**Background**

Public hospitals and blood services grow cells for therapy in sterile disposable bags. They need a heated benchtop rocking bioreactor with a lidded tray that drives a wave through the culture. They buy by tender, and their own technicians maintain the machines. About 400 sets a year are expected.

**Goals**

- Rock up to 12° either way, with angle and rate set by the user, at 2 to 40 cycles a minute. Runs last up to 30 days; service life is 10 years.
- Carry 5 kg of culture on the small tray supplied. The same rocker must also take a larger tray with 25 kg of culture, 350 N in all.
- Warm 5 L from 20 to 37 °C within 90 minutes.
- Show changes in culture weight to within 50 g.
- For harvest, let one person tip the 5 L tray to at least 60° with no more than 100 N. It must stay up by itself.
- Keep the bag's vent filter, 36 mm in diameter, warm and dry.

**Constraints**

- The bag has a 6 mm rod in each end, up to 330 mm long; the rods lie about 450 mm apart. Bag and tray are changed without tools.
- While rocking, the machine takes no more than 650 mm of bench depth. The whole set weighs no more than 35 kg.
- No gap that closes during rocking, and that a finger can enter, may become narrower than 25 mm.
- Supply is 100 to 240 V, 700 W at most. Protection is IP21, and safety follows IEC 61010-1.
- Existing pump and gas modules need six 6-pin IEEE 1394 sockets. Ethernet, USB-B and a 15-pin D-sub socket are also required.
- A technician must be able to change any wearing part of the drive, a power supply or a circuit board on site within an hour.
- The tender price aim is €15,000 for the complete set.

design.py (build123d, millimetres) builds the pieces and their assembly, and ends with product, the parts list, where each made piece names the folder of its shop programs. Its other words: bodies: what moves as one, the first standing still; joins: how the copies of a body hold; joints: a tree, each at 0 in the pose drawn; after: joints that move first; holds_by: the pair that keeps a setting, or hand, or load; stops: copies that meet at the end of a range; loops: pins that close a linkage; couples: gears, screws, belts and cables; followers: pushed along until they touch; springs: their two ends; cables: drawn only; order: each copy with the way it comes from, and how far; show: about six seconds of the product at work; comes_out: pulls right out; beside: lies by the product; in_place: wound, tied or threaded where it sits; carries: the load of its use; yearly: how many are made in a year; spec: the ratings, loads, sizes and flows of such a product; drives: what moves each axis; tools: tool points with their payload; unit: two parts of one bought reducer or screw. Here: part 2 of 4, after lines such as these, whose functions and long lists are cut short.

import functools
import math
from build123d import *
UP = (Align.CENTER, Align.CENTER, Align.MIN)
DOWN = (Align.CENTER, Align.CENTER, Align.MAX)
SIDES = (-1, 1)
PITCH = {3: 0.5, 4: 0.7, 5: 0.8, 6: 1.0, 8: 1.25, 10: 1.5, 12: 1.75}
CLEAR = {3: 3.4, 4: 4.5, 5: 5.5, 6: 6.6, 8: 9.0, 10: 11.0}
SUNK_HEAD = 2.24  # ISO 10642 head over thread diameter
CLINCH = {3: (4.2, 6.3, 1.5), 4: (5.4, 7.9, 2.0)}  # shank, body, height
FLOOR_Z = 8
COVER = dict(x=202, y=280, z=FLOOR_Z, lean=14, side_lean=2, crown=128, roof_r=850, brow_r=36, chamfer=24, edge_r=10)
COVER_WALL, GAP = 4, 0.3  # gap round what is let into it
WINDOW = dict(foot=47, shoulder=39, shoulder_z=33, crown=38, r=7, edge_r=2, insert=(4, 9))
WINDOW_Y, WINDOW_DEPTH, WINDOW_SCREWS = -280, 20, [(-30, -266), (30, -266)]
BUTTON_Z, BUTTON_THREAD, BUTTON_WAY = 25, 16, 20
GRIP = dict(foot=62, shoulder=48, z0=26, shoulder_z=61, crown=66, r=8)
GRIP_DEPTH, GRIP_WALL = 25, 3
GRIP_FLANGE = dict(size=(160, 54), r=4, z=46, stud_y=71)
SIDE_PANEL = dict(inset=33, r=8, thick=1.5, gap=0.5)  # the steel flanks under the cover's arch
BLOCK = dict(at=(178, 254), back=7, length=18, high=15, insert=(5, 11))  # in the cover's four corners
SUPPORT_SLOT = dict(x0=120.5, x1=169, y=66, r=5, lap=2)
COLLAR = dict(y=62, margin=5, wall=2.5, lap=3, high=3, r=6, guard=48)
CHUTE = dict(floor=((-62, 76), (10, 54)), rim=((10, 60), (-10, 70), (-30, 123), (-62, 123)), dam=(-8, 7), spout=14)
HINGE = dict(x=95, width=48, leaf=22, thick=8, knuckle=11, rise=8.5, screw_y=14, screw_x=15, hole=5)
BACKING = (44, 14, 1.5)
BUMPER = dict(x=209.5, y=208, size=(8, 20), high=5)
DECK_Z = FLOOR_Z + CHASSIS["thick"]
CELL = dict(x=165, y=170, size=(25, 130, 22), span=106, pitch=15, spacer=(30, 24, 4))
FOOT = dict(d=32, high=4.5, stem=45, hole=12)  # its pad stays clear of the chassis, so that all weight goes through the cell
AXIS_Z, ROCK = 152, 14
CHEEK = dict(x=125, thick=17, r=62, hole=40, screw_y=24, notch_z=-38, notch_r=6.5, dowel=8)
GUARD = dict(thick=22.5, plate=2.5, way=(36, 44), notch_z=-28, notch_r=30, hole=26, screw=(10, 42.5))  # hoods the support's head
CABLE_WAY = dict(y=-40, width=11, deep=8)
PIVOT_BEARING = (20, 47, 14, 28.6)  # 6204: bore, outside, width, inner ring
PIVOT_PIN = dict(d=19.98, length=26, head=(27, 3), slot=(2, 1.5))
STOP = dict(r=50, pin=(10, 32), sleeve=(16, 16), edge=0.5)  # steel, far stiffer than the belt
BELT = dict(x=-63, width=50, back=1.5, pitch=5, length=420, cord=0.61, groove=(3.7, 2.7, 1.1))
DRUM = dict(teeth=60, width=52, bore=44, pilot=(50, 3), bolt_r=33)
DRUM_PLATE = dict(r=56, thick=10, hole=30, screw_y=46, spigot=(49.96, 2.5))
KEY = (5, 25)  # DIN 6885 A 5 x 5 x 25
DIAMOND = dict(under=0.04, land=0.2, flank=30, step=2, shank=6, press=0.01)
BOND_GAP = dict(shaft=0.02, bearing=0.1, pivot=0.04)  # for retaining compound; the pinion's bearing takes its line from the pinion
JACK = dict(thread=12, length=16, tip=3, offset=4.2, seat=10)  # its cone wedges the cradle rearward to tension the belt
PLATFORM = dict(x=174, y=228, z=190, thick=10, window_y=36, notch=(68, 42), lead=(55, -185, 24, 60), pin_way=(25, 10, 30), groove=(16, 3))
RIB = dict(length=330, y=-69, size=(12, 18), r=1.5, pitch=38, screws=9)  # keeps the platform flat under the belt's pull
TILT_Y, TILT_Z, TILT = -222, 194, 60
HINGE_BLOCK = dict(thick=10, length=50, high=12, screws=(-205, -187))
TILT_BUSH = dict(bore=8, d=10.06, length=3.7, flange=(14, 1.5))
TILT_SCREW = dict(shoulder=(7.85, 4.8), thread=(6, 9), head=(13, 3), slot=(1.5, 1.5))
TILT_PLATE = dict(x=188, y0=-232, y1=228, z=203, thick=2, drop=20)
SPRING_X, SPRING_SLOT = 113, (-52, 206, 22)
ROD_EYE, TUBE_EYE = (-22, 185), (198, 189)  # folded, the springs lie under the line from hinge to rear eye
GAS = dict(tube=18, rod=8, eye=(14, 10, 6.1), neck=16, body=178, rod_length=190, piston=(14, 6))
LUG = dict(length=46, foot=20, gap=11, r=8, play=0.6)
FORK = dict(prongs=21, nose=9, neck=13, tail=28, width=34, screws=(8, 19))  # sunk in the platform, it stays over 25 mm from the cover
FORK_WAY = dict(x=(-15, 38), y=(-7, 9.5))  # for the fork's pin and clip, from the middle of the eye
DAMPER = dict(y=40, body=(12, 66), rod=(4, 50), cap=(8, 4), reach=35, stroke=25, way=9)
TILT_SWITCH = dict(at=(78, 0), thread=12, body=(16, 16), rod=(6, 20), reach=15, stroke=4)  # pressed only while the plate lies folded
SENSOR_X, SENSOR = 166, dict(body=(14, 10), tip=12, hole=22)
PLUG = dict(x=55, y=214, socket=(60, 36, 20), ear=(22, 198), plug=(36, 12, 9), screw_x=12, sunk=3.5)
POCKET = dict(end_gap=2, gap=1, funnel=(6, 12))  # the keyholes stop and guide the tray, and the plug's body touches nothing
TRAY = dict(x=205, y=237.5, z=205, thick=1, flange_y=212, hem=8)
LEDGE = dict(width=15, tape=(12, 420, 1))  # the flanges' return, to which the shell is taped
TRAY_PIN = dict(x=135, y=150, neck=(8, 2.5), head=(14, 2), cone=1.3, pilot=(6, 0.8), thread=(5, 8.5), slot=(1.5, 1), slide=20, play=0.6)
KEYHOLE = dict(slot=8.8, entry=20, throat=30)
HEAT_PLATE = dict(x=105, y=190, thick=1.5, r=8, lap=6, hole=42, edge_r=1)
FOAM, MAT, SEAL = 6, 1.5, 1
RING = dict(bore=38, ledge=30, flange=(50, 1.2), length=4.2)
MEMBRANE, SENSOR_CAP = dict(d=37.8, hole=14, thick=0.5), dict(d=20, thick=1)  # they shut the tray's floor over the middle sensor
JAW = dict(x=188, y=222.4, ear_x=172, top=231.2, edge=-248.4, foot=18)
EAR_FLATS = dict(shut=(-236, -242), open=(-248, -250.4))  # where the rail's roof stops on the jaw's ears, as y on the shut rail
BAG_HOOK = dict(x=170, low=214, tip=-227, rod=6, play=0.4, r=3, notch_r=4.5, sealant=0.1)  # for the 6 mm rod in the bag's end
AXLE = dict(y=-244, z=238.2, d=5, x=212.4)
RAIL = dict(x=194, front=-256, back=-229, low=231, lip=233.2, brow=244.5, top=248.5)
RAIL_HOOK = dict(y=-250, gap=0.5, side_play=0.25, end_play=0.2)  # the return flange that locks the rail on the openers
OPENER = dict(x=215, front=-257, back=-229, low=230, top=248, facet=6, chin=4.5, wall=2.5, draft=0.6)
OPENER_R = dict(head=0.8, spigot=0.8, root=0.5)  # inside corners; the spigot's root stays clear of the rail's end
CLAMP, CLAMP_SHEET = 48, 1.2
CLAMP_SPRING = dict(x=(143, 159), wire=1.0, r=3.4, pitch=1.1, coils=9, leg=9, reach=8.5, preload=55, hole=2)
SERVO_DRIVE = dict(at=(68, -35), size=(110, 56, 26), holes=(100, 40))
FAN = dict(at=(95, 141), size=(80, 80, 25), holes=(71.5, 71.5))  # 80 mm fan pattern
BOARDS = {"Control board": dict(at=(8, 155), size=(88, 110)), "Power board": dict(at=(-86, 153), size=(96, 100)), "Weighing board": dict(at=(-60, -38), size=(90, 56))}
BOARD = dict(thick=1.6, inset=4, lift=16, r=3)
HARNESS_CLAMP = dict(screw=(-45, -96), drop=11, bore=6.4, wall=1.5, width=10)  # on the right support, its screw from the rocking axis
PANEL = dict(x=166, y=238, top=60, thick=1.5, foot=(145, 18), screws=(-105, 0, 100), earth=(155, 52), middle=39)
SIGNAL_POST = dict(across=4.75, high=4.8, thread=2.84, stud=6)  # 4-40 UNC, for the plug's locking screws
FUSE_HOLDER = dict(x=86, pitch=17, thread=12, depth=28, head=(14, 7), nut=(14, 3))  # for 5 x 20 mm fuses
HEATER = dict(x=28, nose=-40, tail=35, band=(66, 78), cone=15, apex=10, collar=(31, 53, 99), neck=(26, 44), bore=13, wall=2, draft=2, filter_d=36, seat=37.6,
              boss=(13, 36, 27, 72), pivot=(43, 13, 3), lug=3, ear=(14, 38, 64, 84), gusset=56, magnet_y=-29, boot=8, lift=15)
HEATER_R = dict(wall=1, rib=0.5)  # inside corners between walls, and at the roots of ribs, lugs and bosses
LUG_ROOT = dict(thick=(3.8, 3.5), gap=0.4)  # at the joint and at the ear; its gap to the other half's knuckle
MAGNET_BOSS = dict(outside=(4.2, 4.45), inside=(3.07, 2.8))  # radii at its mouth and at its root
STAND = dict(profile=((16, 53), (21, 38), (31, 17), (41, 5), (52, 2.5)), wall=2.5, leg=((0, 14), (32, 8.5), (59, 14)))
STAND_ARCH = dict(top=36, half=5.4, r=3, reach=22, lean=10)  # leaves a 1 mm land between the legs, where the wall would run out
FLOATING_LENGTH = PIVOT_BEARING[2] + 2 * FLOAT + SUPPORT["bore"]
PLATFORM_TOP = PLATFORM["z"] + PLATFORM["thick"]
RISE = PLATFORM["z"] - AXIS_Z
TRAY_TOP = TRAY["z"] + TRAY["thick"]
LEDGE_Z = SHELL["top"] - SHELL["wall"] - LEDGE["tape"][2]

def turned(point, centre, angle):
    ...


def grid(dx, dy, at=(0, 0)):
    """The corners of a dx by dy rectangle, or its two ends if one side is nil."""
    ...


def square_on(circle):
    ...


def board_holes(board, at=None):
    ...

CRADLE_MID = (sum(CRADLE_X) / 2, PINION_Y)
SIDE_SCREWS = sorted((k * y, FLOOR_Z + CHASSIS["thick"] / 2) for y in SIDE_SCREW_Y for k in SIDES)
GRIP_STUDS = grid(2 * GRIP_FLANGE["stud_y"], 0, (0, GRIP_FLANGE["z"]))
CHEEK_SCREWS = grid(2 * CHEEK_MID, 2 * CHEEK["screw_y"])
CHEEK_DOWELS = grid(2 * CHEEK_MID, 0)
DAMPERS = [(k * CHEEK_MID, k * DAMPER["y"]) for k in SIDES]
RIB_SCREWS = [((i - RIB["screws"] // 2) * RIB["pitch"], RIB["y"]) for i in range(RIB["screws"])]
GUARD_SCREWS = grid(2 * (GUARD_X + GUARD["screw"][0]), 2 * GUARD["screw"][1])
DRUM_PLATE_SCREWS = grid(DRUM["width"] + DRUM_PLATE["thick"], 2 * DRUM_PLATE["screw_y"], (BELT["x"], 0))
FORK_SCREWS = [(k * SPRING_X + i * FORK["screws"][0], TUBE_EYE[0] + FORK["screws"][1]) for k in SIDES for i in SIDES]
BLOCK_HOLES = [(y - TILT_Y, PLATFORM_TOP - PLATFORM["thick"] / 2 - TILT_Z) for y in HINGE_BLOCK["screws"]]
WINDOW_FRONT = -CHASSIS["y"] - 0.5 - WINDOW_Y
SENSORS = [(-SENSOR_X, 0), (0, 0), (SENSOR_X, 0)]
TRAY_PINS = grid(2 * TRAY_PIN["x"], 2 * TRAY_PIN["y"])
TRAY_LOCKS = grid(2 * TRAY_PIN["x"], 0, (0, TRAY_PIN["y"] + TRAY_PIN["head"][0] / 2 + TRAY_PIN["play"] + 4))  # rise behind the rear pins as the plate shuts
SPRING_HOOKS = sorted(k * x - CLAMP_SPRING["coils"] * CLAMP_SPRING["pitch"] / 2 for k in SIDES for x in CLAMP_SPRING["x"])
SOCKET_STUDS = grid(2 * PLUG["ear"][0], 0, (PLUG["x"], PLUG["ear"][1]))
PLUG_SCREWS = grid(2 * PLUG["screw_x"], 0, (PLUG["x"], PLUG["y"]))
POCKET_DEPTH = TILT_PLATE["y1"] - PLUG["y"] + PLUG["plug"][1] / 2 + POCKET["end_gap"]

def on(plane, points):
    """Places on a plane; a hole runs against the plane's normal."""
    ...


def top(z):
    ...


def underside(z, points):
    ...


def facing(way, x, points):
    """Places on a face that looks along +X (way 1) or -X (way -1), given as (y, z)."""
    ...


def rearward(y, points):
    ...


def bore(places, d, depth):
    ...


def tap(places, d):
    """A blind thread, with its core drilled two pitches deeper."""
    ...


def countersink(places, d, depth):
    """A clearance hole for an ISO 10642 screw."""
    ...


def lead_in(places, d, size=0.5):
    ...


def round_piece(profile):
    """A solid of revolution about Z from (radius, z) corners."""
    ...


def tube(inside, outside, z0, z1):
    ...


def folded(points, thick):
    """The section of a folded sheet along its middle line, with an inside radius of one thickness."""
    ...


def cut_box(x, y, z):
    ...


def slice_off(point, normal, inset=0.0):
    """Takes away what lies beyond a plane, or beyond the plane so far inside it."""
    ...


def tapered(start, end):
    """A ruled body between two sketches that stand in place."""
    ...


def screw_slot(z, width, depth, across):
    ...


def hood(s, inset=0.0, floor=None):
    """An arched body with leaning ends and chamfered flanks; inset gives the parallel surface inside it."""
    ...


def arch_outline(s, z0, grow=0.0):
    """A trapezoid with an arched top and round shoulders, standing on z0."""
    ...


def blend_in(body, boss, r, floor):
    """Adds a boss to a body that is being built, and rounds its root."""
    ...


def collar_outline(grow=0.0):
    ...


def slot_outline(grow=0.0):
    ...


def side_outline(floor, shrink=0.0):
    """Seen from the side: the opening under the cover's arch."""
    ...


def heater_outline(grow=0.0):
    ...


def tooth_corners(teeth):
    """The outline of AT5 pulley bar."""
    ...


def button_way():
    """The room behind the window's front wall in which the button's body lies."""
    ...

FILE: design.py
def make_window():
    """Origin on the bench, under the middle of its front face."""
    with BuildPart() as window:
        with BuildSketch(Plane.XZ):
            add(arch_outline(WINDOW, FLOOR_Z - 1))
        extrude(amount=-WINDOW_DEPTH)
        fillet(window.faces().sort_by(Axis.Y)[0].edges().filter_by(lambda e: e.center().Z > FLOOR_Z), WINDOW["edge_r"])
        cut_box((-60, 60), (WINDOW_FRONT, WINDOW_DEPTH), (0, DECK_Z))
        bore(rearward(WINDOW_DEPTH, [(0, BUTTON_Z)]), BUTTON_THREAD, WINDOW_DEPTH)
        with BuildSketch(Plane.XZ.offset(-WINDOW_FRONT)):
            add(button_way())
        extrude(amount=-WINDOW_DEPTH, mode=Mode.SUBTRACT)
        bore(underside(DECK_Z, [(x, y - WINDOW_Y) for x, y in WINDOW_SCREWS]), *WINDOW["insert"])
    return window.part


def make_side_panel():
    """Lies flat, its outer face on z = 0; its own y is the height over the bench."""
    with BuildPart() as panel:
        with BuildSketch():
            add(side_outline(FLOOR_Z, SIDE_PANEL["gap"]))
            add(arch_outline(GRIP, GRIP["z0"], GAP), mode=Mode.SUBTRACT)
            with Locations(*SIDE_SCREWS):
                Circle(CLEAR[4] / 2, mode=Mode.SUBTRACT)
            with Locations(*GRIP_STUDS):
                Circle(1.5, mode=Mode.SUBTRACT)
        extrude(amount=-SIDE_PANEL["thick"])
    return panel.part


def grip_outline(z, grow):
    return top(z) * arch_outline(GRIP, GRIP["z0"], grow)


def grip_body(inset=0.0):
    """The pocket's outside, or the surface so far within it; it narrows toward its floor."""
    narrowing = lambda z: (z + SIDE_PANEL["thick"]) / 20 - inset
    floor, mouth = inset - GRIP_DEPTH, 0 if inset else -SIDE_PANEL["thick"]
    with BuildPart() as body:
        add(tapered(grip_outline(floor, narrowing(floor)), grip_outline(mouth, narrowing(mouth))))
        fillet(body.edges().group_by(Axis.Z)[0], GRIP_WALL + 1.5 - inset)
    return body.part


def make_grip():
    """A hand pocket behind the side panel, whose outer face is z = 0; lifted, its neck bears on the steel."""
    t, f = SIDE_PANEL["thick"], GRIP_FLANGE
    with BuildPart() as grip:
        add(grip_body())
        add(tapered(grip_outline(-t, 0), grip_outline(0, -0.1)))
        with BuildSketch(top(-t)):
            with Locations((0, f["z"])):
                RectangleRounded(*f["size"], f["r"])
            with Locations(*GRIP_STUDS):
                Circle(CLEAR[4] / 2, mode=Mode.SUBTRACT)
        extrude(amount=-GRIP_WALL)
        back = grip.faces().filter_by(Plane.XY).filter_by(lambda face: abs(face.center().Z + t + GRIP_WALL) < 0.01)[0]
        fillet(back.inner_wires().sort_by(SortBy.LENGTH)[-1].edges(), GRIP_WALL / 4)
        add(grip_body(GRIP_WALL), mode=Mode.SUBTRACT)
    return grip.part


@functools.cache
def cover_corner():
    """The inside of the cover's chamfered corner: its heading and lean, and how far it lies from the foot of the block's screw."""
    foot = Vector(*BLOCK["at"], DECK_Z)
    face = hood(COVER, COVER_WALL).faces().filter_by(GeomType.PLANE).filter_by(lambda f: f.normal_at().X > 0.5 and f.normal_at().Y > 0.5)[0]
    normal = face.normal_at()
    lean = math.asin(normal.Z)
    return math.degrees(math.atan2(normal.Y, normal.X)), math.degrees(lean), (face.center() - foot).dot(normal) / math.cos(lean)


def make_cover_block():
    """Origin under its screw; +X points into the cover's corner."""
    _, lean, reach = cover_corner()
    with BuildPart() as block:
        with Locations((-BLOCK["back"], 0)):
            Box(BLOCK["back"] + reach, BLOCK["length"], BLOCK["high"], align=(Align.MIN, Align.CENTER, Align.MIN))
        slice_off((reach, 0, 0), (1, 0, math.tan(math.radians(lean))))
        bore(underside(0, [(0, 0)]), *BLOCK["insert"])
    return block.part


def roof_band(plan, z0, z1):
    """What stands over a sketch between two heights above the cover's roof."""
    with BuildPart() as band:
        with BuildSketch(top(COVER["crown"] - 20)):
            add(plan)
        extrude(amount=30)
        with BuildSketch(Plane.YZ):
            with Locations((0, COVER["crown"] - COVER["roof_r"])):
                Circle(COVER["roof_r"] + z1)
                Circle(COVER["roof_r"] + z0, mode=Mode.SUBTRACT)
        extrude(amount=COVER["x"], both=True, mode=Mode.INTERSECT)
    return band.part


def roof_collar(outline, lap):
    """A raised rim that lines an opening of the roof, so that spills run past it."""
    with BuildPart() as collar:
        add(roof_band(outline(-GAP) - outline(-COLLAR["wall"]), -COVER_WALL - 2, 0))
        add(roof_band(outline(lap) - outline(-COLLAR["wall"]), 0, COLLAR["high"]))
    return collar.part


def make_support_collar():
    return roof_collar(slot_outline, SUPPORT_SLOT["lap"])


def chute_plan(inset):
    """As wide as the belt's opening while it passes over the electrics, then narrowing to a spout over the drain."""
    (wide, narrow), spout, far = CHUTE["dam"], CHUTE["spout"] / 2, COLLAR["y"] + 5
    half = DRUM["width"] / 2 + DRUM_PLATE["thick"] + COLLAR["margin"]
    flank = lambda k: [(BELT["x"] + k * half, -far), (BELT["x"] + k * half, wide), (CRADLE_MID[0] + k * spout, narrow), (CRADLE_MID[0] + k * spout, far)]
    with BuildSketch() as plan:
        Polygon(*flank(1), *flank(-1)[::-1], align=None)
        if inset > GAP:
            offset(amount=-inset, kind=Kind.INTERSECTION)
        add(collar_outline(-inset), mode=Mode.INTERSECT)
    return plan.sketch


def make_belt_collar():
    """The rim of the belt's opening, with a tongue in front that keeps fingers out, and a chute that leads drips past the electrics."""
    (front, high), (back, low) = CHUTE["floor"]
    with BuildPart() as hollow:
        extrude(chute_plan(COLLAR["wall"]), amount=COVER["crown"], dir=(0, 0, 1))
        slice_off((0, back, low), (0, low - high, front - back), COLLAR["wall"])
    with BuildSketch() as tongue:
        with Locations((BELT["x"], -COLLAR["guard"])):
            RectangleRounded(BELT["width"] - 2, COLLAR["y"] - COLLAR["guard"], 2, align=(Align.CENTER, Align.MAX))
    with BuildPart() as collar:
        extrude(chute_plan(GAP), amount=COVER["crown"], dir=(0, 0, 1))
        with BuildSketch(Plane.YZ):
            Polygon(*CHUTE["floor"], *CHUTE["rim"], align=None)
        extrude(amount=COVER["x"], both=True, mode=Mode.INTERSECT)
        add(hollow.part, mode=Mode.SUBTRACT)
        add(roof_collar(collar_outline, COLLAR["lap"]))
        add(roof_band(tongue.sketch, 0, COLLAR["high"]))
    return collar.part


def bare_board(name):
    board = BOARDS[name]
    with BuildPart() as laminate:
        with BuildSketch():
            RectangleRounded(*board["size"], BOARD["r"])
            with Locations(*board_holes(board, (0, 0))):
                Circle(1.6, mode=Mode.SUBTRACT)
        extrude(amount=BOARD["thick"])
    return laminate.part


def make_control_board():
    return bare_board("Control board")


def make_power_board():
    return bare_board("Power board")


def make_weighing_board():
    return bare_board("Weighing board")


# ======================================================================== platform and tilt plate
def make_cheek():
    """Origin on the rocking axis, at the inner face; +X points outward. The notch's flanks are the 14 degree stops."""
    c, (_, outside, width, _) = CHEEK, PIVOT_BEARING
    reach, angle = STOP["sleeve"][0] / 2, math.radians(ROCK)
    flank_y = lambda z: reach / math.cos(angle) - z * math.tan(angle)
    with BuildPart() as cheek:
        with BuildSketch(Plane.YZ) as outline:
            Circle(c["r"])
            with Locations((0, RISE)):
                Rectangle(2 * c["r"], c["r"], align=(Align.CENTER, Align.MIN), mode=Mode.SUBTRACT)
            low = -c["r"] - 1
            Polygon((-flank_y(low), low), (flank_y(low), low), (flank_y(c["notch_z"]), c["notch_z"]), (-flank_y(c["notch_z"]), c["notch_z"]), align=None, mode=Mode.SUBTRACT)
            fillet(outline.vertices().filter_by(lambda v: abs(v.Y - c["notch_z"]) < 0.01), c["notch_r"])
            fillet(outline.vertices().group_by(Axis.Y)[0], 2)
        extrude(amount=c["thick"])
        seat = facing(1, c["thick"], [(0, 0)])
        bore(seat, outside + BOND_GAP["pivot"], width)
        lead_in(seat, outside + BOND_GAP["pivot"])
        bore(seat, c["hole"], c["thick"])
        cut_box((0, CABLE_WAY["deep"]), (CABLE_WAY["y"] - CABLE_WAY["width"] / 2, CABLE_WAY["y"] + CABLE_WAY["width"] / 2), (-c["r"], RISE))
        tap(on(top(RISE), grid(0, 2 * c["screw_y"], (c["thick"] / 2, 0))), 6)
        bore(on(top(RISE), [(c["thick"] / 2, 0)]), 5, c["dowel"])
        bore(on(top(RISE), [(c["thick"] / 2, DAMPER["y"])]), DAMPER["body"][0] + 0.2, DAMPER["body"][1])
    return cheek.part


def guard_way():
    """The corners of the channel in which the support swings, drawn on past the guard's edges."""
    (upper, lower), over = GUARD["way"], 12
    half = lambda z: upper + (lower - upper) * (RISE - z) / (2 * RISE)
    return [(k * half(z), z) for k, z in ((1, -RISE - over), (1, RISE + over), (-1, RISE + over), (-1, -RISE - over))]


def guard_screws():
    x, y = GUARD["screw"]
    return on(top(RISE), grid(0, 2 * y, (x, 0)))


def make_pivot_guard():
    """Origin on the rocking axis, at the cheek's outer face. Its rim is concentric with the axis and its lower edge stays under the roof, so no gap opens and shuts."""
    g, r = GUARD, CHEEK["r"]
    eave = g["notch_z"] - r * math.tan(math.radians(ROCK))
    with BuildPart() as guard:
        with BuildSketch(Plane.YZ) as outline:
            Circle(r)
            with Locations((0, RISE)):
                Rectangle(2 * r, r, align=(Align.CENTER, Align.MIN), mode=Mode.SUBTRACT)
            Polygon((-r, -r - 1), (r, -r - 1), (r, eave), (0, g["notch_z"]), (-r, eave), align=None, mode=Mode.SUBTRACT)
            fillet(outline.vertices().filter_by(lambda v: abs(v.X) < 0.01), g["notch_r"])
            fillet(outline.vertices().group_by(Axis.Y)[0], 2)
            Circle(g["hole"] / 2, mode=Mode.SUBTRACT)
        extrude(amount=g["thick"])
        with BuildSketch(Plane.YZ):
            Polygon(*guard_way(), align=None)
        extrude(amount=g["thick"] - g["plate"], mode=Mode.SUBTRACT)
        tap(guard_screws(), 5)
    return guard.part


def pivot_pin_profile(length):
    r, (head, high) = PIVOT_PIN["d"] / 2, PIVOT_PIN["head"]
    return [(0, -length), (r - 1, -length), (r, 1 - length), (r, 0), (head / 2, 0), (head / 2, high - 0.5), (head / 2 - 0.5, high), (0, high)]


def pivot_pin(length):
    with BuildPart() as pin:
        add(round_piece(pivot_pin_profile(length)))
        tap(underside(-length, [(0, 0)]), 10)
        screw_slot(PIVOT_PIN["head"][1], *PIVOT_PIN["slot"], PIVOT_PIN["head"][0])
    return pin.part


def make_pivot_pin():
    """Stops short of its seat's floor, so that the bolt clamps the right bearing to the support."""
    return pivot_pin(PIVOT_PIN["length"])


def make_floating_pin():
    """The bolt draws it onto its seat's floor, and the left bearing stays free to slide."""
    return pivot_pin(FLOATING_LENGTH)


def make_drum():
    width, (pilot, deep) = DRUM["width"], DRUM["pilot"]
    with BuildPart() as drum:
        with BuildSketch():
            Polygon(*tooth_corners(DRUM["teeth"]), align=None)
            Circle(DRUM["bore"] / 2, mode=Mode.SUBTRACT)
        extrude(amount=width)
        ends = [Pos(0, 0, width), Rot(180, 0, 0)]
        bore(ends, pilot, deep)
        lead_in(ends, pilot)
        tap([end * Pos(*p) for end in ends for p in square_on(2 * DRUM["bolt_r"])], 6)
    return drum.part


def make_drum_plate():
    """Origin on the rocking axis, at the drum's face; +X points away from the drum."""
    p, (spigot, deep) = DRUM_PLATE, DRUM_PLATE["spigot"]
    with BuildPart() as plate:
        with BuildSketch(Plane.YZ):
            with BuildLine():
                Polyline((p["r"], 0), (p["r"], RISE), (-p["r"], RISE), (-p["r"], 0))
                ThreePointArc((-p["r"], 0), (0, -p["r"]), (p["r"], 0))
            make_face()
        extrude(amount=p["thick"])
        with BuildSketch(Plane.YZ):
            Circle(spigot / 2)
        extrude(amount=-deep)
        bore(facing(1, p["thick"], [(0, 0)]), p["hole"], p["thick"] + deep)  # the left pivot pin goes in through it
        countersink(facing(1, p["thick"], square_on(2 * DRUM["bolt_r"])), 6, p["thick"])
        tap(on(top(RISE), grid(0, 2 * p["screw_y"], (p["thick"] / 2, 0))), 5)
    return plate.part


def platform_outline():
    p, (front, rear, width) = PLATFORM, SPRING_SLOT
    (lead_x, lead_y, lead_width, lead_length), (pin_x, pin_front, pin_rear) = p["lead"], p["pin_way"]
    with BuildSketch() as plate:
        RectangleRounded(2 * p["x"], 2 * p["y"], 1.5)
        with Locations(*grid(2 * SPRING_X, 0, (0, (front + rear) / 2))):
            RectangleRounded(width, rear - front, 5, mode=Mode.SUBTRACT)
        with Locations(*grid(2 * SPRING_X + sum(FORK_WAY["x"]), 0, (0, TUBE_EYE[0] + sum(FORK_WAY["y"]) / 2))):
            RectangleRounded(*(high - low for low, high in FORK_WAY.values()), 2, mode=Mode.SUBTRACT)
        with Locations((BELT["x"], 0)):
            RectangleRounded(DRUM["width"] + 3, 2 * p["window_y"], 2, mode=Mode.SUBTRACT)
        with Locations((BELT["x"], pin_front)):  # the pins of the belt's joint go in along it
            RectangleRounded(pin_x - BELT["x"], pin_rear - pin_front, 5, align=Align.MIN, mode=Mode.SUBTRACT)
        with Locations((PLUG["x"], p["y"])):
            RectangleRounded(p["notch"][0], 2 * p["notch"][1], 5, mode=Mode.SUBTRACT)
        with Locations((lead_x, lead_y)):
            SlotOverall(lead_length, lead_width, rotation=90, mode=Mode.SUBTRACT)
    return plate.sketch


def groove_outline():
    """The heater's lead and its clips sink into it when the tilt plate folds."""
    start = PLATFORM["lead"][1]
    with BuildSketch() as groove:
        with Locations((PLUG["x"], start)):
            RectangleRounded(PLATFORM["groove"][0], PLUG["y"] - start, 6, align=(Align.CENTER, Align.MIN))
    return groove.sketch


def make_platform():
    thick = PLATFORM["thick"]
    with BuildPart() as platform:
        with BuildSketch():
            add(platform_outline())
        extrude(amount=thick)
        extrude(top(thick) * groove_outline(), amount=-PLATFORM["groove"][1], mode=Mode.SUBTRACT)
        countersink(on(top(thick), CHEEK_SCREWS + RIB_SCREWS), 6, thick)
        countersink(on(top(thick), DRUM_PLATE_SCREWS + FORK_SCREWS + GUARD_SCREWS), 5, thick)
        bore(on(top(thick), CHEEK_DOWELS), 5, thick)
        bore(on(top(thick), SENSORS + TRAY_LOCKS), 8, thick)
        bore(on(top(thick), DAMPERS), DAMPER["way"], thick)
        bore(on(top(thick), [TILT_SWITCH["at"]]), TILT_SWITCH["thread"], thick)
        for k in SIDES:
            tap(facing(k, k * PLATFORM["x"], [(y, thick / 2) for y in HINGE_BLOCK["screws"]]), 4)
    return platform.part


def rib_threads():
    return on(top(RIB["size"][1] / 2), [(x, 0) for x, _ in RIB_SCREWS])


def make_platform_rib():
    with BuildPart() as rib:
        with BuildSketch(Plane.YZ):
            RectangleRounded(*RIB["size"], RIB["r"])
        extrude(amount=RIB["length"] / 2, both=True)
        tap(rib_threads(), 6)
    return rib.part


def hinge_block(way):
    """Origin on the tilt axis, at the platform's edge; way 1 for the right side."""
    b = HINGE_BLOCK
    with BuildPart() as block:
        with BuildSketch(Plane.YZ):
            with Locations((-PLATFORM["y"] - TILT_Y, PLATFORM_TOP - TILT_Z)):
                RectangleRounded(b["length"], b["high"], 2, align=(Align.MIN, Align.MAX))
        extrude(amount=way * b["thick"])
        bore(facing(way, way * b["thick"], [(0, 0)]), TILT_SCREW["thread"][0], b["thick"])
        countersink(facing(way, way * b["thick"], BLOCK_HOLES), 4, b["thick"])
    return block.part


def make_right_hinge_block():
    return hinge_block(1)


def make_left_hinge_block():
    return hinge_block(-1)


def tilt_bush_profile():
    b = TILT_BUSH
    (flange, high), r = b["flange"], b["d"] / 2
    return [(b["bore"] / 2, 0), (flange / 2, 0), (flange / 2, high), (r, high), (r, b["length"] - 0.2), (r - 0.2, b["length"]), (b["bore"] / 2, b["length"])]


def make_tilt_bush():
    return round_piece(tilt_bush_profile())


def stud_profile(d, length, shoulder, shoulder_length, head, high, cone=0.5, pilot=None):
    """A shouldered screw: thread below z = 0, with a relief at the shoulder or at the pilot under it."""
    r, root, end = d / 2, d / 2 - 0.7 * PITCH[d], shoulder_length + high
    seat = [(root, -pilot[1]), (pilot[0] / 2, -pilot[1]), (pilot[0] / 2, 0)] if pilot else [(root, 0)]
    run_out = seat[0][1] - 1.5
    return [(0, -length), (root, -length), (r, r - root - length), (r, run_out), (root, run_out), *seat, (shoulder / 2, 0), (shoulder / 2, shoulder_length),
            (head / 2, shoulder_length), (head / 2, end - cone), (head / 2 - cone, end), (0, end)]


def tilt_screw_profile():
    return stud_profile(*TILT_SCREW["thread"], *TILT_SCREW["shoulder"], *TILT_SCREW["head"])


def make_tilt_screw():
    with BuildPart() as screw:
        add(round_piece(tilt_screw_profile()))
        screw_slot(TILT_SCREW["shoulder"][1] + TILT_SCREW["head"][1], *TILT_SCREW["slot"], TILT_SCREW["head"][0])
    return screw.part


def make_spring_fork():
    """Origin on the eye's pin. The prongs stand in the platform's slot, and the flange is screwed under it."""
    f, rise = FORK, PLATFORM["z"] - TUBE_EYE[1]
    with BuildPart() as fork:
        with BuildSketch() as plan:
            half = [(f["prongs"] / 2, -f["nose"]), (f["prongs"] / 2, f["neck"]), (f["width"] / 2, f["neck"]), (f["width"] / 2, f["tail"])]
            Polygon(*half, *[(-x, y) for x, y in half[::-1]], align=None)
            fillet(plan.vertices().filter_by(lambda v: abs(abs(v.X) - f["prongs"] / 2) + abs(v.Y - f["neck"]) < 0.01), 4.5)
            fillet(plan.vertices().filter_by(lambda v: abs(v.X) > f["width"] / 2 - 1 or v.Y < 0), 1.5)
            with Locations((0, -f["nose"])):
                SlotOverall(2 * (f["nose"] + f["neck"]), LUG["gap"], rotation=90, mode=Mode.SUBTRACT)
        extrude(amount=f["nose"], both=True)
        cut_box((-f["width"], f["width"]), (f["nose"], f["tail"]), (rise, f["nose"]))
        bore(facing(1, f["width"] / 2, [(0, 0)]), GAS["eye"][2], f["width"])
        bore(on(top(rise), grid(2 * f["screws"][0], 0, (0, f["screws"][1]))), 5, rise + f["nose"])
    return fork.part


def keyhole():
    """Origin where the pin comes to rest, against the slot's end; a wide entry and a tapered throat find it, 4 mm to any side."""
    r, slide, throat = KEYHOLE["entry"] / 2, TRAY_PIN["slide"], math.radians(KEYHOLE["throat"])
    with BuildSketch() as hole:
        with Locations((0, slide / 2)):
            SlotOverall(slide + TRAY_PIN["neck"][0], KEYHOLE["slot"], rotation=90)
        with Locations((0, slide)):
            Circle(r)
            Polygon((0, -r / math.sin(throat)), *[(k * r * math.cos(throat), -r * math.sin(throat)) for k in (1, -1)], align=None)
    return hole.sketch


def make_tilt_plate():
    p, t = TILT_PLATE, TILT_PLATE["thick"]
    x, z, low = p["x"] - t / 2, p["z"] + t / 2, p["z"] + t - p["drop"]
    with BuildPart() as plate:
        with BuildSketch(Plane.XZ.offset(-p["y0"])):
            add(folded([(-x, low), (-x, z), (x, z), (x, low)], t))
        extrude(amount=p["y0"] - p["y1"])
        fillet(plate.edges().filter_by(Axis.X).group_by(Axis.Z)[0], 9)
        with BuildSketch(top(p["z"])):
            with Locations(*SENSORS):
                Circle(SENSOR["hole"] / 2)
            with Locations(*TRAY_PINS):
                add(keyhole())
            with Locations(*SOCKET_STUDS):
                Circle(1.5)
            with Locations((PLUG["x"], p["y1"])):
                RectangleRounded(PLUG["plug"][0] + 2 * (POCKET["gap"] + POCKET["funnel"][0]), 2 * POCKET_DEPTH, 2)
        extrude(amount=t, mode=Mode.SUBTRACT)
        bore(facing(1, p["x"], [(TILT_Y, TILT_Z)]), 10, 2 * p["x"])
    return plate.part


def make_spring_lug():
    """Origin on the eye's pin, at the inner face; the foot points to +X."""
    t, rise = TILT_PLATE["thick"], TILT_PLATE["z"] - ROD_EYE[1]
    half, r, shoulder = LUG["length"] / 2, LUG["r"], rise - 6 * t
    with BuildPart() as lug:
        with BuildSketch(Plane.XZ):
            add(folded([(t / 2, -r), (t / 2, rise - t / 2), (LUG["foot"], rise - t / 2)], t))
        extrude(amount=half, both=True)
        with BuildSketch(Plane.YZ) as ear:
            Polygon((-r, -r), (r, -r), (half, shoulder), (half, rise), (-half, rise), (-half, shoulder), align=None)
            fillet(ear.vertices().group_by(Axis.Y)[0], r - 2)
            Circle(3.1, mode=Mode.SUBTRACT)
        extrude(amount=LUG["foot"], mode=Mode.INTERSECT)
    return lug.part

# ======================================================================== tray
def make_tray_base():
    s, t = TRAY, TRAY["thick"]
    x, z, hem_y = s["x"] - t / 2, s["z"] + t / 2, s["y"] - 2 * t
    with BuildPart() as base:
        with BuildSketch(Plane.XZ):
            rim, inner = LEDGE_Z - t / 2, s["x"] - LEDGE["width"]
            add(folded([(-inner, rim), (-x, rim), (-x, z), (x, z), (x, rim), (inner, rim)], t))
        extrude(amount=s["flange_y"], both=True)
        with BuildSketch(top(s["z"])):
            Rectangle(2 * s["x"], 2 * hem_y)
            with Locations(*grid(2 * s["x"], 0)):
                Rectangle(8 * t, 2 * s["flange_y"] + 4, mode=Mode.SUBTRACT)  # bend reliefs
            Rectangle(2 * s["x"] - 4 * t, 2 * s["flange_y"])
        extrude(amount=t)
        with BuildSketch(Plane.YZ):
            with Locations((hem_y, s["z"] + 2 * t)):
                Circle(2 * t)
                Circle(t, mode=Mode.SUBTRACT)
                Rectangle(5 * t, 5 * t, align=(Align.MAX, Align.CENTER), mode=Mode.SUBTRACT)
            with Locations((hem_y, s["z"] + 3 * t)):
                Rectangle(s["hem"] - 2 * t, t, align=(Align.MAX, Align.MIN))
            mirror(about=Plane.YZ)
        extrude(amount=s["x"], both=True)
        with BuildSketch(top(s["z"])):
            Circle(HEAT_PLATE["hole"] / 2)
            with Locations(*grid(2 * SENSOR_X, 0, (0, -TRAY_PIN["slide"] / 2))):
                SlotCenterToCenter(TRAY_PIN["slide"], SENSOR["hole"] - 3, rotation=90)
            with Locations(*TRAY_PINS):
                Circle(TRAY_PIN["pilot"][0] / 2 + 0.05)
            with Locations(*PLUG_SCREWS):
                Circle(CLINCH[3][0] / 2)
            with Locations((PLUG["x"], PLUG["y"])):
                Circle(4)
        extrude(amount=t, mode=Mode.SUBTRACT)
    return base.part


def tray_pin_profile():
    return stud_profile(*TRAY_PIN["thread"], *TRAY_PIN["neck"], *TRAY_PIN["head"], TRAY_PIN["cone"], TRAY_PIN["pilot"])


def make_tray_pin():
    with BuildPart() as pin:
        add(round_piece(tray_pin_profile()))
        screw_slot(TRAY_PIN["neck"][1] + TRAY_PIN["head"][1], *TRAY_PIN["slot"], TRAY_PIN["head"][0])
    return pin.part


def heater_layer(grow, hole, thick):
    with BuildPart() as layer:
        with BuildSketch():
            add(heater_outline(grow))
            Circle(hole / 2, mode=Mode.SUBTRACT)
        extrude(amount=thick)
    return layer.part


def make_heat_plate():
    with BuildPart() as plate:
        add(heater_layer(0, HEAT_PLATE["hole"], HEAT_PLATE["thick"]))
        fillet(plate.faces().sort_by(Axis.Z)[-1].outer_wire().edges(), HEAT_PLATE["edge_r"])
    return plate.part


def make_plate_seal():
    """A frame of adhesive foam tape, which holds the heat plate and keeps spills out."""
    with BuildPart() as seal:
        with BuildSketch():
            add(heater_outline())
            add(heater_outline(-HEAT_PLATE["lap"]), mode=Mode.SUBTRACT)
        extrude(amount=SEAL)
    return seal.part


def make_insulation():
    with BuildPart() as foam:
        add(heater_layer(4, HEAT_PLATE["hole"] + 2, FOAM))
        with BuildSketch():
            with Locations((PLUG["x"], HEAT_PLATE["y"])):
                SlotOverall(50, 10, rotation=90)  # way for the mat's lead
        extrude(amount=FOAM, mode=Mode.SUBTRACT)
    return foam.part


def ring_profile():
    (flange, high), inside, ledge, seat = RING["flange"], RING["bore"] / 2, RING["ledge"] / 2, HEAT_PLATE["hole"] / 2 - 0.15
    return [(ledge, high - RING["length"]), (seat, high - RING["length"]), (seat, 0), (flange / 2, 0), (flange / 2, high / 2), (flange / 2 - high / 2, high), (inside, high), (inside, 0), (ledge, 0)]


def make_sensor_ring():
    return round_piece(ring_profile())


def make_sensor_membrane():
    """Bonded on the ring's ledge and under the cap, against which the sensor springs."""
    return tube(MEMBRANE["hole"], MEMBRANE["d"], 0, MEMBRANE["thick"])


def make_sensor_cap():
    with BuildPart() as cap:
        Cylinder(SENSOR_CAP["d"] / 2, SENSOR_CAP["thick"], align=UP)
    return cap.part


def hook_hole_y():
    """The spring's leg bears on the inner edge of its hole in the jaw."""
    s = CLAMP_SPRING
    return AXLE["y"] + s["r"] - (s["hole"] - s["wire"]) / 2


def under_roof(y):
    _, brow, crest, _ = rail_corners(CLAMP_SHEET)
    return y, brow[1] + (y - brow[0]) * (crest[1] - brow[1]) / (crest[0] - brow[0])


def make_jaw():
    t, j, edge, back = CLAMP_SHEET, JAW, JAW["edge"], EAR_FLATS["shut"][0]
    y, z, ear_x = -j["y"] - t / 2, j["top"] - t / 2, j["ear_x"] - t / 2
    flats = [under_roof(y) for y in EAR_FLATS["shut"]] + [turned(under_roof(y), (AXLE["y"], AXLE["z"]), CLAMP) for y in EAR_FLATS["open"]]
    with BuildPart() as ears:
        with BuildSketch(Plane.XZ.offset(-back)):
            add(folded([(-ear_x, RAIL["top"]), (-ear_x, z), (ear_x, z), (ear_x, RAIL["top"])], t))
        extrude(amount=back - RAIL["front"])
        with BuildSketch(Plane.YZ):
            Polygon((edge, j["top"] + 2 * t), (edge, z - t), (back, z - t), *flats, align=None)
            with Locations((AXLE["y"], AXLE["z"])):
                Circle(AXLE["d"] / 2 + 0.1, mode=Mode.SUBTRACT)
        extrude(amount=j["x"], both=True, mode=Mode.INTERSECT)
    with BuildPart() as jaw:
        with BuildSketch(Plane.YZ):
            add(folded([(y + j["foot"], TRAY_TOP + t / 2), (y, TRAY_TOP + t / 2), (y, z), (edge, z)], t))
        extrude(amount=j["x"], both=True)
        for k in SIDES:
            cut_box((k * (j["ear_x"] - 3.5 * t), k * j["x"]), (edge, y + t), (j["top"] - 4 * t, j["top"]))
        add(ears.part)
        bore(on(top(j["top"]), [(x, hook_hole_y()) for x in SPRING_HOOKS]), CLAMP_SPRING["hole"], t)
        cut_box((-PLUG["x"] - 20, -PLUG["x"] + 20), (y + 4 * t, y + j["foot"]), (TRAY_TOP, TRAY_TOP + t))  # room for the plug's screws
    return jaw.part


def make_bag_hook():
    """Welded to the jaw, it takes the bag's pull. The rail's lip only shuts the way out, and the rod presses it outward below the axle, which holds it shut."""
    t, h = CLAMP_SHEET, BAG_HOOK
    y, z = t / 2 - JAW["y"], JAW["top"] + h["rod"] + h["play"] + t / 2
    with BuildPart() as hook:
        with BuildSketch(Plane.YZ):
            add(folded([(y, h["low"]), (y, z), (h["tip"], z)], t))
        extrude(amount=h["x"], both=True)
        fillet(hook.edges().filter_by(Axis.Z).group_by(Axis.Y)[0], h["r"])
    return hook.part


def rail_corners(inset):
    """The rail's section, so far inside its outer face."""
    r = RAIL
    slope = (r["top"] - r["brow"]) / (r["back"] - r["front"])
    roof = lambda y: r["brow"] + (y - r["front"]) * slope - inset * math.hypot(1, slope)
    front, back = r["front"] + inset, r["back"] - inset
    return [(front, r["low"]), (front, roof(front)), (back, roof(back)), (back, r["lip"])]


def make_rail():
    (front, _), *roof_and_lip = rail_corners(CLAMP_SHEET / 2)
    hook_z = RAIL["low"] - RAIL_HOOK["gap"] - CLAMP_SHEET / 2
    with BuildPart() as rail:
        with BuildSketch(Plane.YZ):
            add(folded([(RAIL_HOOK["y"], hook_z), (front, hook_z), *roof_and_lip], CLAMP_SHEET))
        extrude(amount=RAIL["x"] - RAIL_HOOK["end_play"], both=True)
    return rail.part


def opener_body(inset=0.0):
    """The faceted head and the spigot that keys into the rail, or the hollow under them; both lean inward for draft."""
    o, draft = OPENER, math.tan(math.radians(OPENER["draft"]))
    low, facet = o["low"] - 2 * inset, o["facet"]
    (front, _), brow, crest, (back, _) = rail_corners(CLAMP_SHEET + RAIL_HOOK["side_play"])
    with BuildPart() as head:
        with Locations((RAIL["x"], AXLE["y"], low)):
            Box(100, 100, o["top"] - inset - low, align=UP)
        for (x, y), (dx, dy) in (((RAIL["x"], 0), (-1, 0)), ((o["x"], 0), (1, 0)), ((0, o["front"]), (0, -1)), ((0, o["back"]), (0, 1)), ((o["x"] - facet, o["front"]), (0.7, -0.7))):
            slice_off((x, y, RAIL["low"]), (dx, dy, draft), inset)
        slice_off((0, o["front"], o["top"] - 5), (0, -5, 8), inset)
        slice_off((o["x"], 0, o["top"] - 4), (1, 0, 1), inset)
        if inset:
            fillet(head.edges().filter_by(lambda e: e.center().Z > low + 1), OPENER_R["head"])
    with BuildPart() as spigot:
        with Locations((RAIL["x"] + 1 + 2 * inset, AXLE["y"], RAIL["low"] - 2 * inset)):
            Box(50, 100, 50, align=(Align.MAX, Align.CENTER, Align.MIN))
        for (x, y), (dx, dy) in (((JAW["ear_x"] + 0.4, 0), (-1, 0)), ((0, front), (0, -1)), ((0, back), (0, 1))):
            slice_off((x, y, RAIL["low"]), (dx, dy, draft), 0.8 * inset)
        slice_off((0, *brow), (0, brow[1] - crest[1], crest[0] - brow[0]), 0.8 * inset)
        if inset:
            fillet(spigot.edges().filter_by(lambda e: e.center().Z > RAIL["low"] and e.center().X < RAIL["x"]), OPENER_R["spigot"])
        else:
            chamfer(spigot.edges().filter_by(lambda e: abs(e.tangent_at().X) > 0.9 and e.center().Z > AXLE["z"]), 1)
    with BuildPart() as body:
        add([head.part, spigot.part])
        if not inset:
            fillet(new_edges(head.part, spigot.part, combined=body.part).filter_by(lambda e: e.center().Z > RAIL["low"] + 1), OPENER_R["root"])
    return body.part


def opener_cuts():
    """The two facets of its lower edge."""
    o = OPENER
    return [((o["x"] - o["chin"], 0, o["low"]), (1, 0, -1)), ((0, o["back"] - 8, o["low"]), (0, 1, -1))]


def opener_holes():
    """For the screw in the head's end, and for the axle in the spigot's."""
    axle = [(AXLE["y"], AXLE["z"])]
    return facing(1, OPENER["x"], axle), facing(-1, JAW["ear_x"], axle)


def opener_moulding():
    with BuildPart() as moulding:
        add(opener_body())
        add(opener_body(OPENER["wall"]), mode=Mode.SUBTRACT)
        for point, normal in opener_cuts():
            slice_off(point, normal)
    return moulding.part


def make_right_opener():
    head_end, spigot_end = opener_holes()
    with BuildPart() as opener:
        add(opener_moulding())
        countersink(head_end, 3, 4)
        bore(spigot_end, AXLE["d"] + 0.2, 4)
    return opener.part


def make_left_opener():
    with BuildPart() as opener:
        add(make_right_opener())
        mirror(about=Plane.YZ, mode=Mode.REPLACE)
    return opener.part


def make_clamp_axle():
    with BuildPart() as axle:
        Cylinder(AXLE["d"] / 2, 2 * AXLE["x"])
        tap([Pos(0, 0, AXLE["x"]), Pos(0, 0, -AXLE["x"]) * Rot(180, 0, 0)], 3)
    return axle.part


def spring_wrap():
    """Degrees of coil from the leg in the jaw to the leg that lifts the rail's roof in front of the axle."""
    s, (_, brow, crest, _) = CLAMP_SPRING, rail_corners(CLAMP_SHEET)
    slope, coil = math.atan2(crest[1] - brow[1], crest[0] - brow[0]), s["r"] + s["wire"] / 2
    headroom = (brow[1] - AXLE["z"]) * math.cos(slope) - (brow[0] - AXLE["y"]) * math.sin(slope)
    rise = math.asin(headroom / math.hypot(coil, s["reach"])) - math.atan2(coil, s["reach"])
    return 360 * s["coils"] + 90 + round(math.degrees(slope - rise), 1)


def make_clamp_spring():
    """Origin on the axle, beside the leg that hooks into the jaw; the coil runs along +Z."""
    s, wrap = CLAMP_SPRING, spring_wrap()
    high = s["pitch"] * wrap / 360
    with BuildPart() as spring:
        with BuildLine():
            coil = Helix(s["pitch"], high, s["r"])
        with BuildSketch(Plane(coil @ 0, z_dir=coil % 0)):
            Circle(s["wire"] / 2)
        sweep(is_frenet=True)
        for end, leg in ((Pos(s["r"], 0, 0) * Rot(90, 0, 0), s["leg"]), (Rot(0, 0, wrap) * Pos(s["r"], 0, high) * Rot(-90, 0, 0), s["reach"])):
            with Locations(end * Pos(0, 0, -0.1)):
                Cylinder(s["wire"] / 2 - 0.02, leg + 0.1, align=UP)
    return spring.part


def make_backing_plate():
    length, width, thick = BACKING
    with BuildPart() as plate:
        with BuildSketch():
            RectangleRounded(length, width, 3)
            with Locations(*grid(2 * HINGE["screw_x"], 0)):
                Circle(CLEAR[4] / 2, mode=Mode.SUBTRACT)
        extrude(amount=thick)
    return plate.part


# ======================================================================== filter heater
@functools.cache
def heater_body(inset=0.0):
    """The right half of the clamshell as a solid, or the hollow so far inside it; it parts on x = 0."""
    h, (low, high), wall = HEATER, HEATER["band"], HEATER["wall"]
    (collar, collar_low, collar_z), (neck, neck_z), (boss, boss_x, *boss_at) = h["collar"], h["neck"], h["boss"]
    draft, apex = math.tan(math.radians(h["draft"])), h["apex"] - wall
    band = (h["x"] - wall, h["nose"] + wall, h["tail"] - wall)
    with BuildPart() as hull:
        for z, (x, front, back) in ((low + wall / 2 - h["cone"] + 3, (apex, -apex, apex)), (low + wall / 2, band), (high - wall / 2, band), (high - wall / 2 + h["cone"], (apex, -apex, apex))):
            with BuildSketch(top(z)):
                Polygon((-5, front - 5 * draft), (x, front + x * draft), (x, back - x * draft), (-5, back + 5 * draft), align=None)
        loft(ruled=True)
        if inset < wall:
            offset(amount=wall - inset, kind=Kind.ARC)
        else:
            fillet(hull.edges(), HEATER_R["wall"])
    with BuildPart() as stem:
        add(round_piece([(0, neck_z - 1), (neck / 2 - inset, neck_z - 1), (neck / 2 - inset, collar_low + inset), (collar / 2 - inset, collar_low + inset), (collar / 2 - inset, collar_z + 1), (0, collar_z + 1)]))
        slice_off((0, 0, collar_z), (draft, 0, 1), inset)
        slice_off((0, 0, neck_z), (draft, 0, -1), inset)
        if inset == wall:
            fillet([e for face in stem.faces().filter_by(GeomType.PLANE) for e in face.outer_wire().edges()], HEATER_R["wall"])
    with BuildPart() as side_boss:
        with Locations(*facing(1, h["x"] - 6, [boss_at])):
            Cone(boss / 2 - inset, boss / 2 - inset - 0.25, boss_x - h["x"] + 6 - inset, align=UP)
        if inset == wall:
            fillet(side_boss.edges().sort_by(Axis.X)[-1], HEATER_R["rib"])
    with BuildPart() as body:
        add([hull.part, stem.part, side_boss.part])
        split(bisect_by=Plane.YZ, keep=Keep.TOP)
    return body.part


def lug_line():
    """Seen from above: the line from the knuckle's front to the ear's, along which the lugs' draft turns round."""
    pivot_y, knuckle, _ = HEATER["pivot"]
    return (0, pivot_y - knuckle / 2 - LUG_ROOT["gap"]), HEATER["ear"][:2]


def lug_prism(z, start, end, outline):
    """A plate at height z, whose thickness runs from one (x, thickness) to another."""
    with BuildPart() as prism:
        with BuildSketch(Plane.XZ):
            Polygon(*[(x, z + k * t / 2) for k, (x, t) in ((-1, start), (-1, end), (1, end), (1, start))], align=None)
        extrude(amount=-HEATER["gusset"])
        extrude(outline, amount=z + HEATER["lug"], dir=(0, 0, 1), mode=Mode.INTERSECT)
    return prism.part


def hinge_lug(z):
    """One leaf of the clamshell's hinge, drafted from the ear toward its knuckle."""
    h, (pivot_y, knuckle, _) = HEATER, HEATER["pivot"]
    (front, ear), reach = lug_line(), h["ear"][0] + h["wall"]
    with BuildSketch() as outline:
        with Locations((0, pivot_y)):
            Circle(knuckle / 2)
        Polygon(front, ear, (reach, ear[1]), (reach, h["gusset"]), (0, pivot_y + knuckle / 2), align=None)
    return lug_prism(z, (-knuckle / 2, h["lug"] - 0.4), (ear[0], h["lug"]), outline.sketch)


def lug_root(z):
    """Joins a leaf to the shell's tail, and is drafted the same way as the tail."""
    h = HEATER
    (front, ear), reach = lug_line(), h["ear"][0] + h["wall"]
    with BuildSketch() as outline:
        Polygon((0, h["tail"] - 1), (reach, h["tail"] - 1), (reach, ear[1]), ear, front, align=None)
    return lug_prism(z, *zip((0, reach), LUG_ROOT["thick"]), outline.sketch)


def heater_moulding(way):
    """One half of the clamshell round the bag's vent filter; way 1 is the right one, whose lower lug lies between the left one's two."""
    h, middle, wall = HEATER, sum(HEATER["band"]) / 2, HEATER["wall"]
    (ear_x, ear_front, ear_back, ear_z), (_, boss_x, *boss_at) = h["ear"], h["boss"]
    floor, r = h["x"] - wall, HEATER_R["rib"]
    plate = lambda x, z, length, thick: Plane.YZ.offset(x) * Pos(0, z) * Face.make_rect(length, thick)
    ribs = [tapered(plate(0, z, h["seat"] + 4, 1.1), plate(floor + 0.3, z, h["seat"] + 5, 1.6)) for z in (middle - 3, middle + 3)]
    with BuildPart() as inside:
        add(ribs)
        Cylinder(h["seat"] / 2, 100, align=UP, mode=Mode.SUBTRACT)
    with BuildPart() as magnet_boss:
        (rim, root), (mouth, bottom) = MAGNET_BOSS.values()
        with BuildSketch(Plane.XY.shift_origin((0, h["magnet_y"], 0)).offset(middle)):
            with BuildLine():
                Polyline((floor - r, root), (0, rim), (0, mouth), (floor, bottom), (floor + r, bottom), (floor + r, root + r), (floor, root + r))
                RadiusArc((floor, root + r), (floor - r, root), r)
            make_face()
        revolve(axis=Axis((0, h["magnet_y"], middle), (1, 0, 0)))
    on_tail = [middle] if way > 0 else [middle + k * (h["lug"] + 0.3) for k in SIDES]
    with BuildPart() as hinge:
        with BuildSketch(Plane.YZ.offset(ear_x)) as ear:
            Polygon((ear_front, h["band"][0]), (ear_back, h["band"][0]), (ear_back, ear_z), (ear_front, ear_z), align=None)
            fillet(ear.vertices().group_by(Axis.X)[-1], 6)
        extrude(amount=wall)
        add([hinge_lug(z) for z in on_tail + [ear_z - h["lug"] / 2] * (way > 0)])
        fillet(hinge.edges().filter_by(Axis.Y).filter_by(lambda e: abs(e.center().X - ear_x) < 0.01 and h["band"][0] + 0.5 < e.center().Z < ear_z - 0.5), r)
        add([lug_root(z) for z in on_tail])
    with BuildPart() as half:
        add(heater_body())
        add(heater_body(wall), mode=Mode.SUBTRACT)
        bare = half.part
        add(inside.part)
        fillet(new_edges(bare, inside.part, combined=half.part).filter_by(lambda e: e.length > h["seat"]), r)
        blend_in(half, hinge.part, r, 0)
        add(magnet_boss.part)
        bore([Pos(0, 0, 120)], h["bore"], 120)
        bore(facing(1, boss_x, [boss_at]), 6, wall)
        if way < 0:
            mirror(about=Plane.YZ, mode=Mode.REPLACE)
    return half.part


def heater_half(way):
    (pivot_y, _, pin), ear_z = HEATER["pivot"], HEATER["ear"][3]
    with BuildPart() as half:
        add(heater_moulding(way))
        bore([Pos(0, pivot_y, ear_z)], pin + 0.2 * (way > 0), ear_z)
    return half.part


def make_right_heater_shell():
    return heater_half(1)


def make_left_heater_shell():
    return heater_half(-1)


def stand_bell(inside=False):
    """The stand before its legs are cut out, as a solid; or the hollow under it."""
    s, wall = STAND, STAND["wall"]
    (_, high), foot, rim = s["profile"][0], s["profile"][-1], s["leg"][-1][0] + 5
    seat = (HEATER["neck"][0] / 2 + 0.15, high - wall)
    under = [(x - wall * a, z - wall * b) for (x, z), (a, b) in zip(s["profile"][1:], ((1.1, 0), (0.9, 0.5), (0.5, 0.9), (0, 1)))]
    with BuildPart() as bell:
        with BuildSketch(Plane.XZ):
            with BuildLine():
                if inside:
                    Spline(seat, *under, tangents=((0.4, -1), (1, 0)))
                    Polyline(under[-1], (0, 0), (0, high), (seat[0], high), seat)
                else:
                    Spline(*s["profile"], tangents=((0.25, -1), (1, 0)))
                    Polyline(foot, (rim, wall), (rim, 0), (0, 0), (0, high), s["profile"][0])
            make_face()
        revolve(axis=Axis.Z)
    return bell.part


def stand_legs():
    """The cross from which the four legs take their outline, with draft."""
    s, waist = STAND, STAND["profile"][1][0]
    with BuildPart() as cross:
        with BuildSketch() as legs:
            with PolarLocations(0, 4):
                Polygon(*[(x, -y) for x, y in s["leg"]], *s["leg"][::-1], align=None)
            Circle(waist)
            at_radius = lambda r: legs.vertices().filter_by(lambda v: abs(math.hypot(v.X, v.Y) - r) < 0.01)
            fillet(at_radius(math.hypot(*s["leg"][2])), 7)
            fillet(at_radius(math.hypot(*s["leg"][1])), 40)
            fillet(at_radius(waist), 3)
        extrude(amount=s["profile"][0][1] + 1, taper=1.5)
    return cross.part


def stand_hollow():
    """The hollow under the stand, with an arch into each gap between two legs."""
    a = STAND_ARCH
    flare = a["top"] * math.tan(math.radians(a["lean"]))
    with BuildPart() as hollow:
        for turn in (45, 135):
            with BuildSketch(Plane.XZ.rotated((0, 0, turn))) as arch:
                Trapezoid(2 * (a["half"] + flare), a["top"], 90 - a["lean"], align=(Align.CENTER, Align.MIN))
                fillet(arch.vertices().group_by(Axis.Y)[-1], a["r"])
            extrude(amount=a["reach"] + flare, both=True)
        Cone(a["reach"] + flare, a["reach"] - flare, 2 * a["top"], align=UP, mode=Mode.INTERSECT)
        add(stand_bell(inside=True))
    return hollow.part


def make_heater_stand():
    with BuildPart() as stand:
        add(stand_bell())
        add(stand_legs(), mode=Mode.INTERSECT)
        add(stand_hollow(), mode=Mode.SUBTRACT)
    return stand.part


# ======================================================================== bought parts, to their catalogue sizes
def hexagon(across, z0, z1, hole=0.0):
    with BuildPart() as nut:
        with BuildSketch(top(z0)):
            RegularPolygon(across / 2, 6, major_radius=False)
            if hole:
                Circle(hole / 2, mode=Mode.SUBTRACT)
        extrude(amount=z1 - z0)
    return nut.part


@functools.cache
def screw(standard, d, length):
    r, tip = d / 2, 0.12 * d
    shank = [(0, -length), (r - tip, -length), (r, tip - length)]
    head, socket_z = {
        "ISO10642": ([(r, -0.62 * d), (SUNK_HEAD * r, 0), (0, 0)], 0),
        "ISO4762": ([(r, 0), (0.75 * d + 0.5, 0), (0.75 * d + 0.5, 0.9 * d), (0.65 * d + 0.5, d), (0, d)], d),
        "ISO7380": ([(r, 0), (min(0.95 * d, 5.25), 0), (min(0.95 * d, 5.25), 0.1 * d), (0.75 * d, 0.35 * d), (0.42 * d, 0.55 * d), (0, 0.55 * d)], 0.55 * d),
        "ISO4017": ([(r, 0), (0, 0)], None),
    }[standard]
    with BuildPart() as body:
        add(round_piece(shank + head))
        if socket_z is None:
            add(hexagon(1.6 * d, 0, 0.64 * d))
        else:
            add(hexagon(0.64 * d, socket_z - 0.35 * d, socket_z), mode=Mode.SUBTRACT)
    return body.part


def dowel(d, length):
    return round_piece([(0, 0), (0.4 * d, 0), (d / 2, 0.1 * d), (d / 2, length - 0.1 * d), (0.4 * d, length), (0, length)])


def diamond_pin(d, high):
    """Origin on its shoulder. Its head bears on two narrow lands at +-x, so that its distance to the round dowel, along y, may vary by 0.1 either way."""
    head, shank, land = d - DIAMOND["under"], d - DIAMOND["step"] + DIAMOND["press"], DIAMOND["land"] * d / 2
    ridge, lead_in = land + d / 2 * math.tan(math.radians(DIAMOND["flank"])), 0.1 * d
    with BuildPart() as pin:
        add(round_piece([(0, 0), (head / 2, 0), (head / 2, high - lead_in), (head / 2 - lead_in, high), (0, high)]))
        with BuildSketch():
            Polygon((d / 2, -land), (d / 2, land), (0, ridge), (-d / 2, land), (-d / 2, -land), (0, -ridge), align=None)
        extrude(amount=high, mode=Mode.INTERSECT)
        Cylinder(shank / 2, DIAMOND["shank"], align=DOWN)
        chamfer(pin.edges().sort_by(Axis.Z)[0], lead_in)
    return pin.part


def inner_ring(bearing):
    return tube(bearing[0], bearing[3], 0, bearing[2])


def outer_ring(bearing):
    (_, outside, width, inner), r = bearing, bearing[3] / 2 + 0.05
    return round_piece([(r, 0.3), (inner / 2 + 3, 0.3), (inner / 2 + 3, 0), (outside / 2, 0), (outside / 2, width), (inner / 2 + 3, width), (inner / 2 + 3, width - 0.3), (r, width - 0.3)])


def clinch_nut(d):
    shank, body, high = CLINCH[d]
    return round_piece([(d / 2, -0.9), (shank / 2, -0.9), (shank / 2, 0), (body / 2, 0), (body / 2, high), (d / 2, high)])


def clinch_stud(d, length):
    return round_piece([(0, 0), (d / 2, 0), (d / 2, length - 0.4), (d / 2 - 0.4, length), (0, length)])


def rubber_foot(d, high):
    return round_piece([(0, -high), (0.42 * d, -high), (d / 2, 0), (0, 0)])


def lid_bumper():
    with BuildPart() as bumper:
        with BuildSketch():
            RectangleRounded(*BUMPER["size"], 2)
        extrude(amount=-BUMPER["high"], taper=7)
    return bumper.part


def clevis_pin(grip):
    groove = grip + LUG["play"]
    return round_piece([(0, -groove - 2), (2.6, -groove - 2), (3, -groove - 1.6), (3, -groove - 0.75), (2.5, -groove - 0.75), (2.5, -groove), (3, -groove), (3, 0), (5, 0), (5, 1.5), (0, 1.5)])


def e_clip():
    with BuildPart() as clip:
        add(tube(5, 11, 0, 0.7))
        cut_box((-6, 0), (-2.1, 2.1), (0, 1))
    return clip.part


def hex_spacer():
    with BuildPart() as spacer:
        add(hexagon(5.5, 0, BOARD["lift"]))
        bore([Pos(0, 0, BOARD["lift"]), Rot(180, 0, 0)], 3, 7)
    return spacer.part


def cable_clip(s):
    """Its cables run along Y."""
    (width, length, high), (way, room) = s["size"], s["way"]
    with BuildPart() as clip:
        Box(width, length, high, align=UP)
        cut_box((-way / 2, way / 2), (-length, length), (1, 1 + room))
    return clip.part


def harness_clamp():
    """Origin under its screw; its cables run along Y."""
    c = HARNESS_CLAMP
    r = c["bore"] / 2 + c["wall"]
    with BuildPart() as clamp:
        with BuildSketch(Plane.XZ):
            with Locations((-c["drop"], 0)):
                Rectangle(c["drop"] + c["width"] / 2, c["wall"], align=Align.MIN)
            with Locations((-c["drop"], r)):
                Circle(r)
                Rectangle(r, r, align=(Align.MIN, Align.MAX))
                Circle(c["bore"] / 2, mode=Mode.SUBTRACT)
        extrude(amount=c["width"] / 2, both=True)
        bore([Pos(0, 0, c["wall"])], CLEAR[4], c["wall"])
    return clamp.part


def fuse_holder():
    """Origin on the panel's outer face."""
    r, (head, high), depth = FUSE_HOLDER["thread"] / 2, FUSE_HOLDER["head"], FUSE_HOLDER["depth"] + PANEL["thick"]
    with BuildPart() as holder:
        add(round_piece([(0, -depth), (r - 1, -depth), (r - 1, -10), (r, -10), (r, 0), (head / 2, 0), (head / 2, 3), (r - 0.5, 3), (r - 0.5, high), (0, high)]))
        screw_slot(high, 1.2, 1.5, head)
    return holder.part


def load_cell():
    width, length, high = CELL["size"]
    with BuildPart() as cell:
        Box(width, length, high, align=UP)
        bore(facing(1, width / 2, grid(30, 0, (0, high / 2))), high - 5, width)
        cut_box((-width, width), (-15, 15), (high / 2 - 4, high / 2 + 4))
        bore(on(top(high), grid(CELL["pitch"], 0, (0, -CELL["span"] / 2))), 6, high)
        bore([Pos(0, CELL["span"] / 2, high)], 8, high)
    return cell.part


def levelling_foot(high):
    r, end = FOOT["d"] / 2, FOOT["high"] + FOOT["stem"]
    return round_piece([(0, 0), (r - 1, 0), (r, 1), (r, 0.75 * high), (r - 0.25 * high, high), (4, high), (4, end), (0, end)])


def jack_screw():
    """Origin where its cone begins."""
    r, tip, end = JACK["thread"] / 2, JACK["tip"] / 2, JACK["thread"] / 2 - JACK["tip"] / 2 - JACK["length"]
    with BuildPart() as body:
        add(round_piece([(0, end), (r - 1, end), (r, end + 1), (r, 0), (tip, r - tip), (0, r - tip)]))
        add(hexagon(r, end, end + 4.8), mode=Mode.SUBTRACT)
    return body.part


def shell_tape():
    with BuildPart() as tape:
        Box(*LEDGE["tape"], align=UP)
    return tape.part


def signal_post():
    p = SIGNAL_POST
    with BuildPart() as post:
        add(hexagon(p["across"], 0, p["high"]))
        Cylinder(1.5, p["stud"], align=DOWN)
        bore([Pos(0, 0, p["high"])], p["thread"], p["high"] - 1)
    return post.part


def power_supply(s):
    length, width, high = s["size"]
    with BuildPart() as case:
        Box(length, width, high, align=UP)
        for k in SIDES:
            cut_box((k * (length / 2 - 14), k * length / 2), (8 - width / 2, width / 2 - 8), (high - 10, high))  # terminal bays
        bore(underside(0, grid(*s["holes"])), 3, 6)
    return case.part


def servo_drive():
    length, width, high = SERVO_DRIVE["size"]
    with BuildPart() as case:
        Box(length, width, 3, align=UP)
        Box(length - 20, width, high, align=UP)
        bore(on(top(3), grid(*SERVO_DRIVE["holes"])), CLEAR[4], 3)
    return case.part


def fan():
    side, _, high = FAN["size"]
    with BuildPart() as frame:
        with BuildSketch():
            RectangleRounded(side, side, 4)
            Circle(side / 2 - 2, mode=Mode.SUBTRACT)
            with Locations(*grid(*FAN["holes"])):
                Circle(CLEAR[4] / 2, mode=Mode.SUBTRACT)
        extrude(amount=high)
        with Locations((0, 0, 2)):
            Cylinder(16, high - 2, align=UP)
        with Locations(*[Rot(0, 0, 360 * i / 7) * Pos(25, 0, 11) * Rot(40, 0, 0) for i in range(7)]):
            Box(22, 17, 1.2)
        with Locations(*[Pos(0, 0, high) * Rot(0, 0, a) for a in (45, 135)]):
            Box(side - 2, 4, 2.5, align=DOWN)
    return frame.part


def key_seat(shaft, z):
    """The seat of a key in a shaft along Z, or the key itself, starting at z."""
    with BuildPart() as key:
        with BuildSketch(Plane.YZ.offset(shaft / 2 - 3)):
            with Locations((0, z + KEY[1] / 2)):
                SlotOverall(KEY[1], KEY[0], rotation=90)
        extrude(amount=KEY[0])
    return key.part
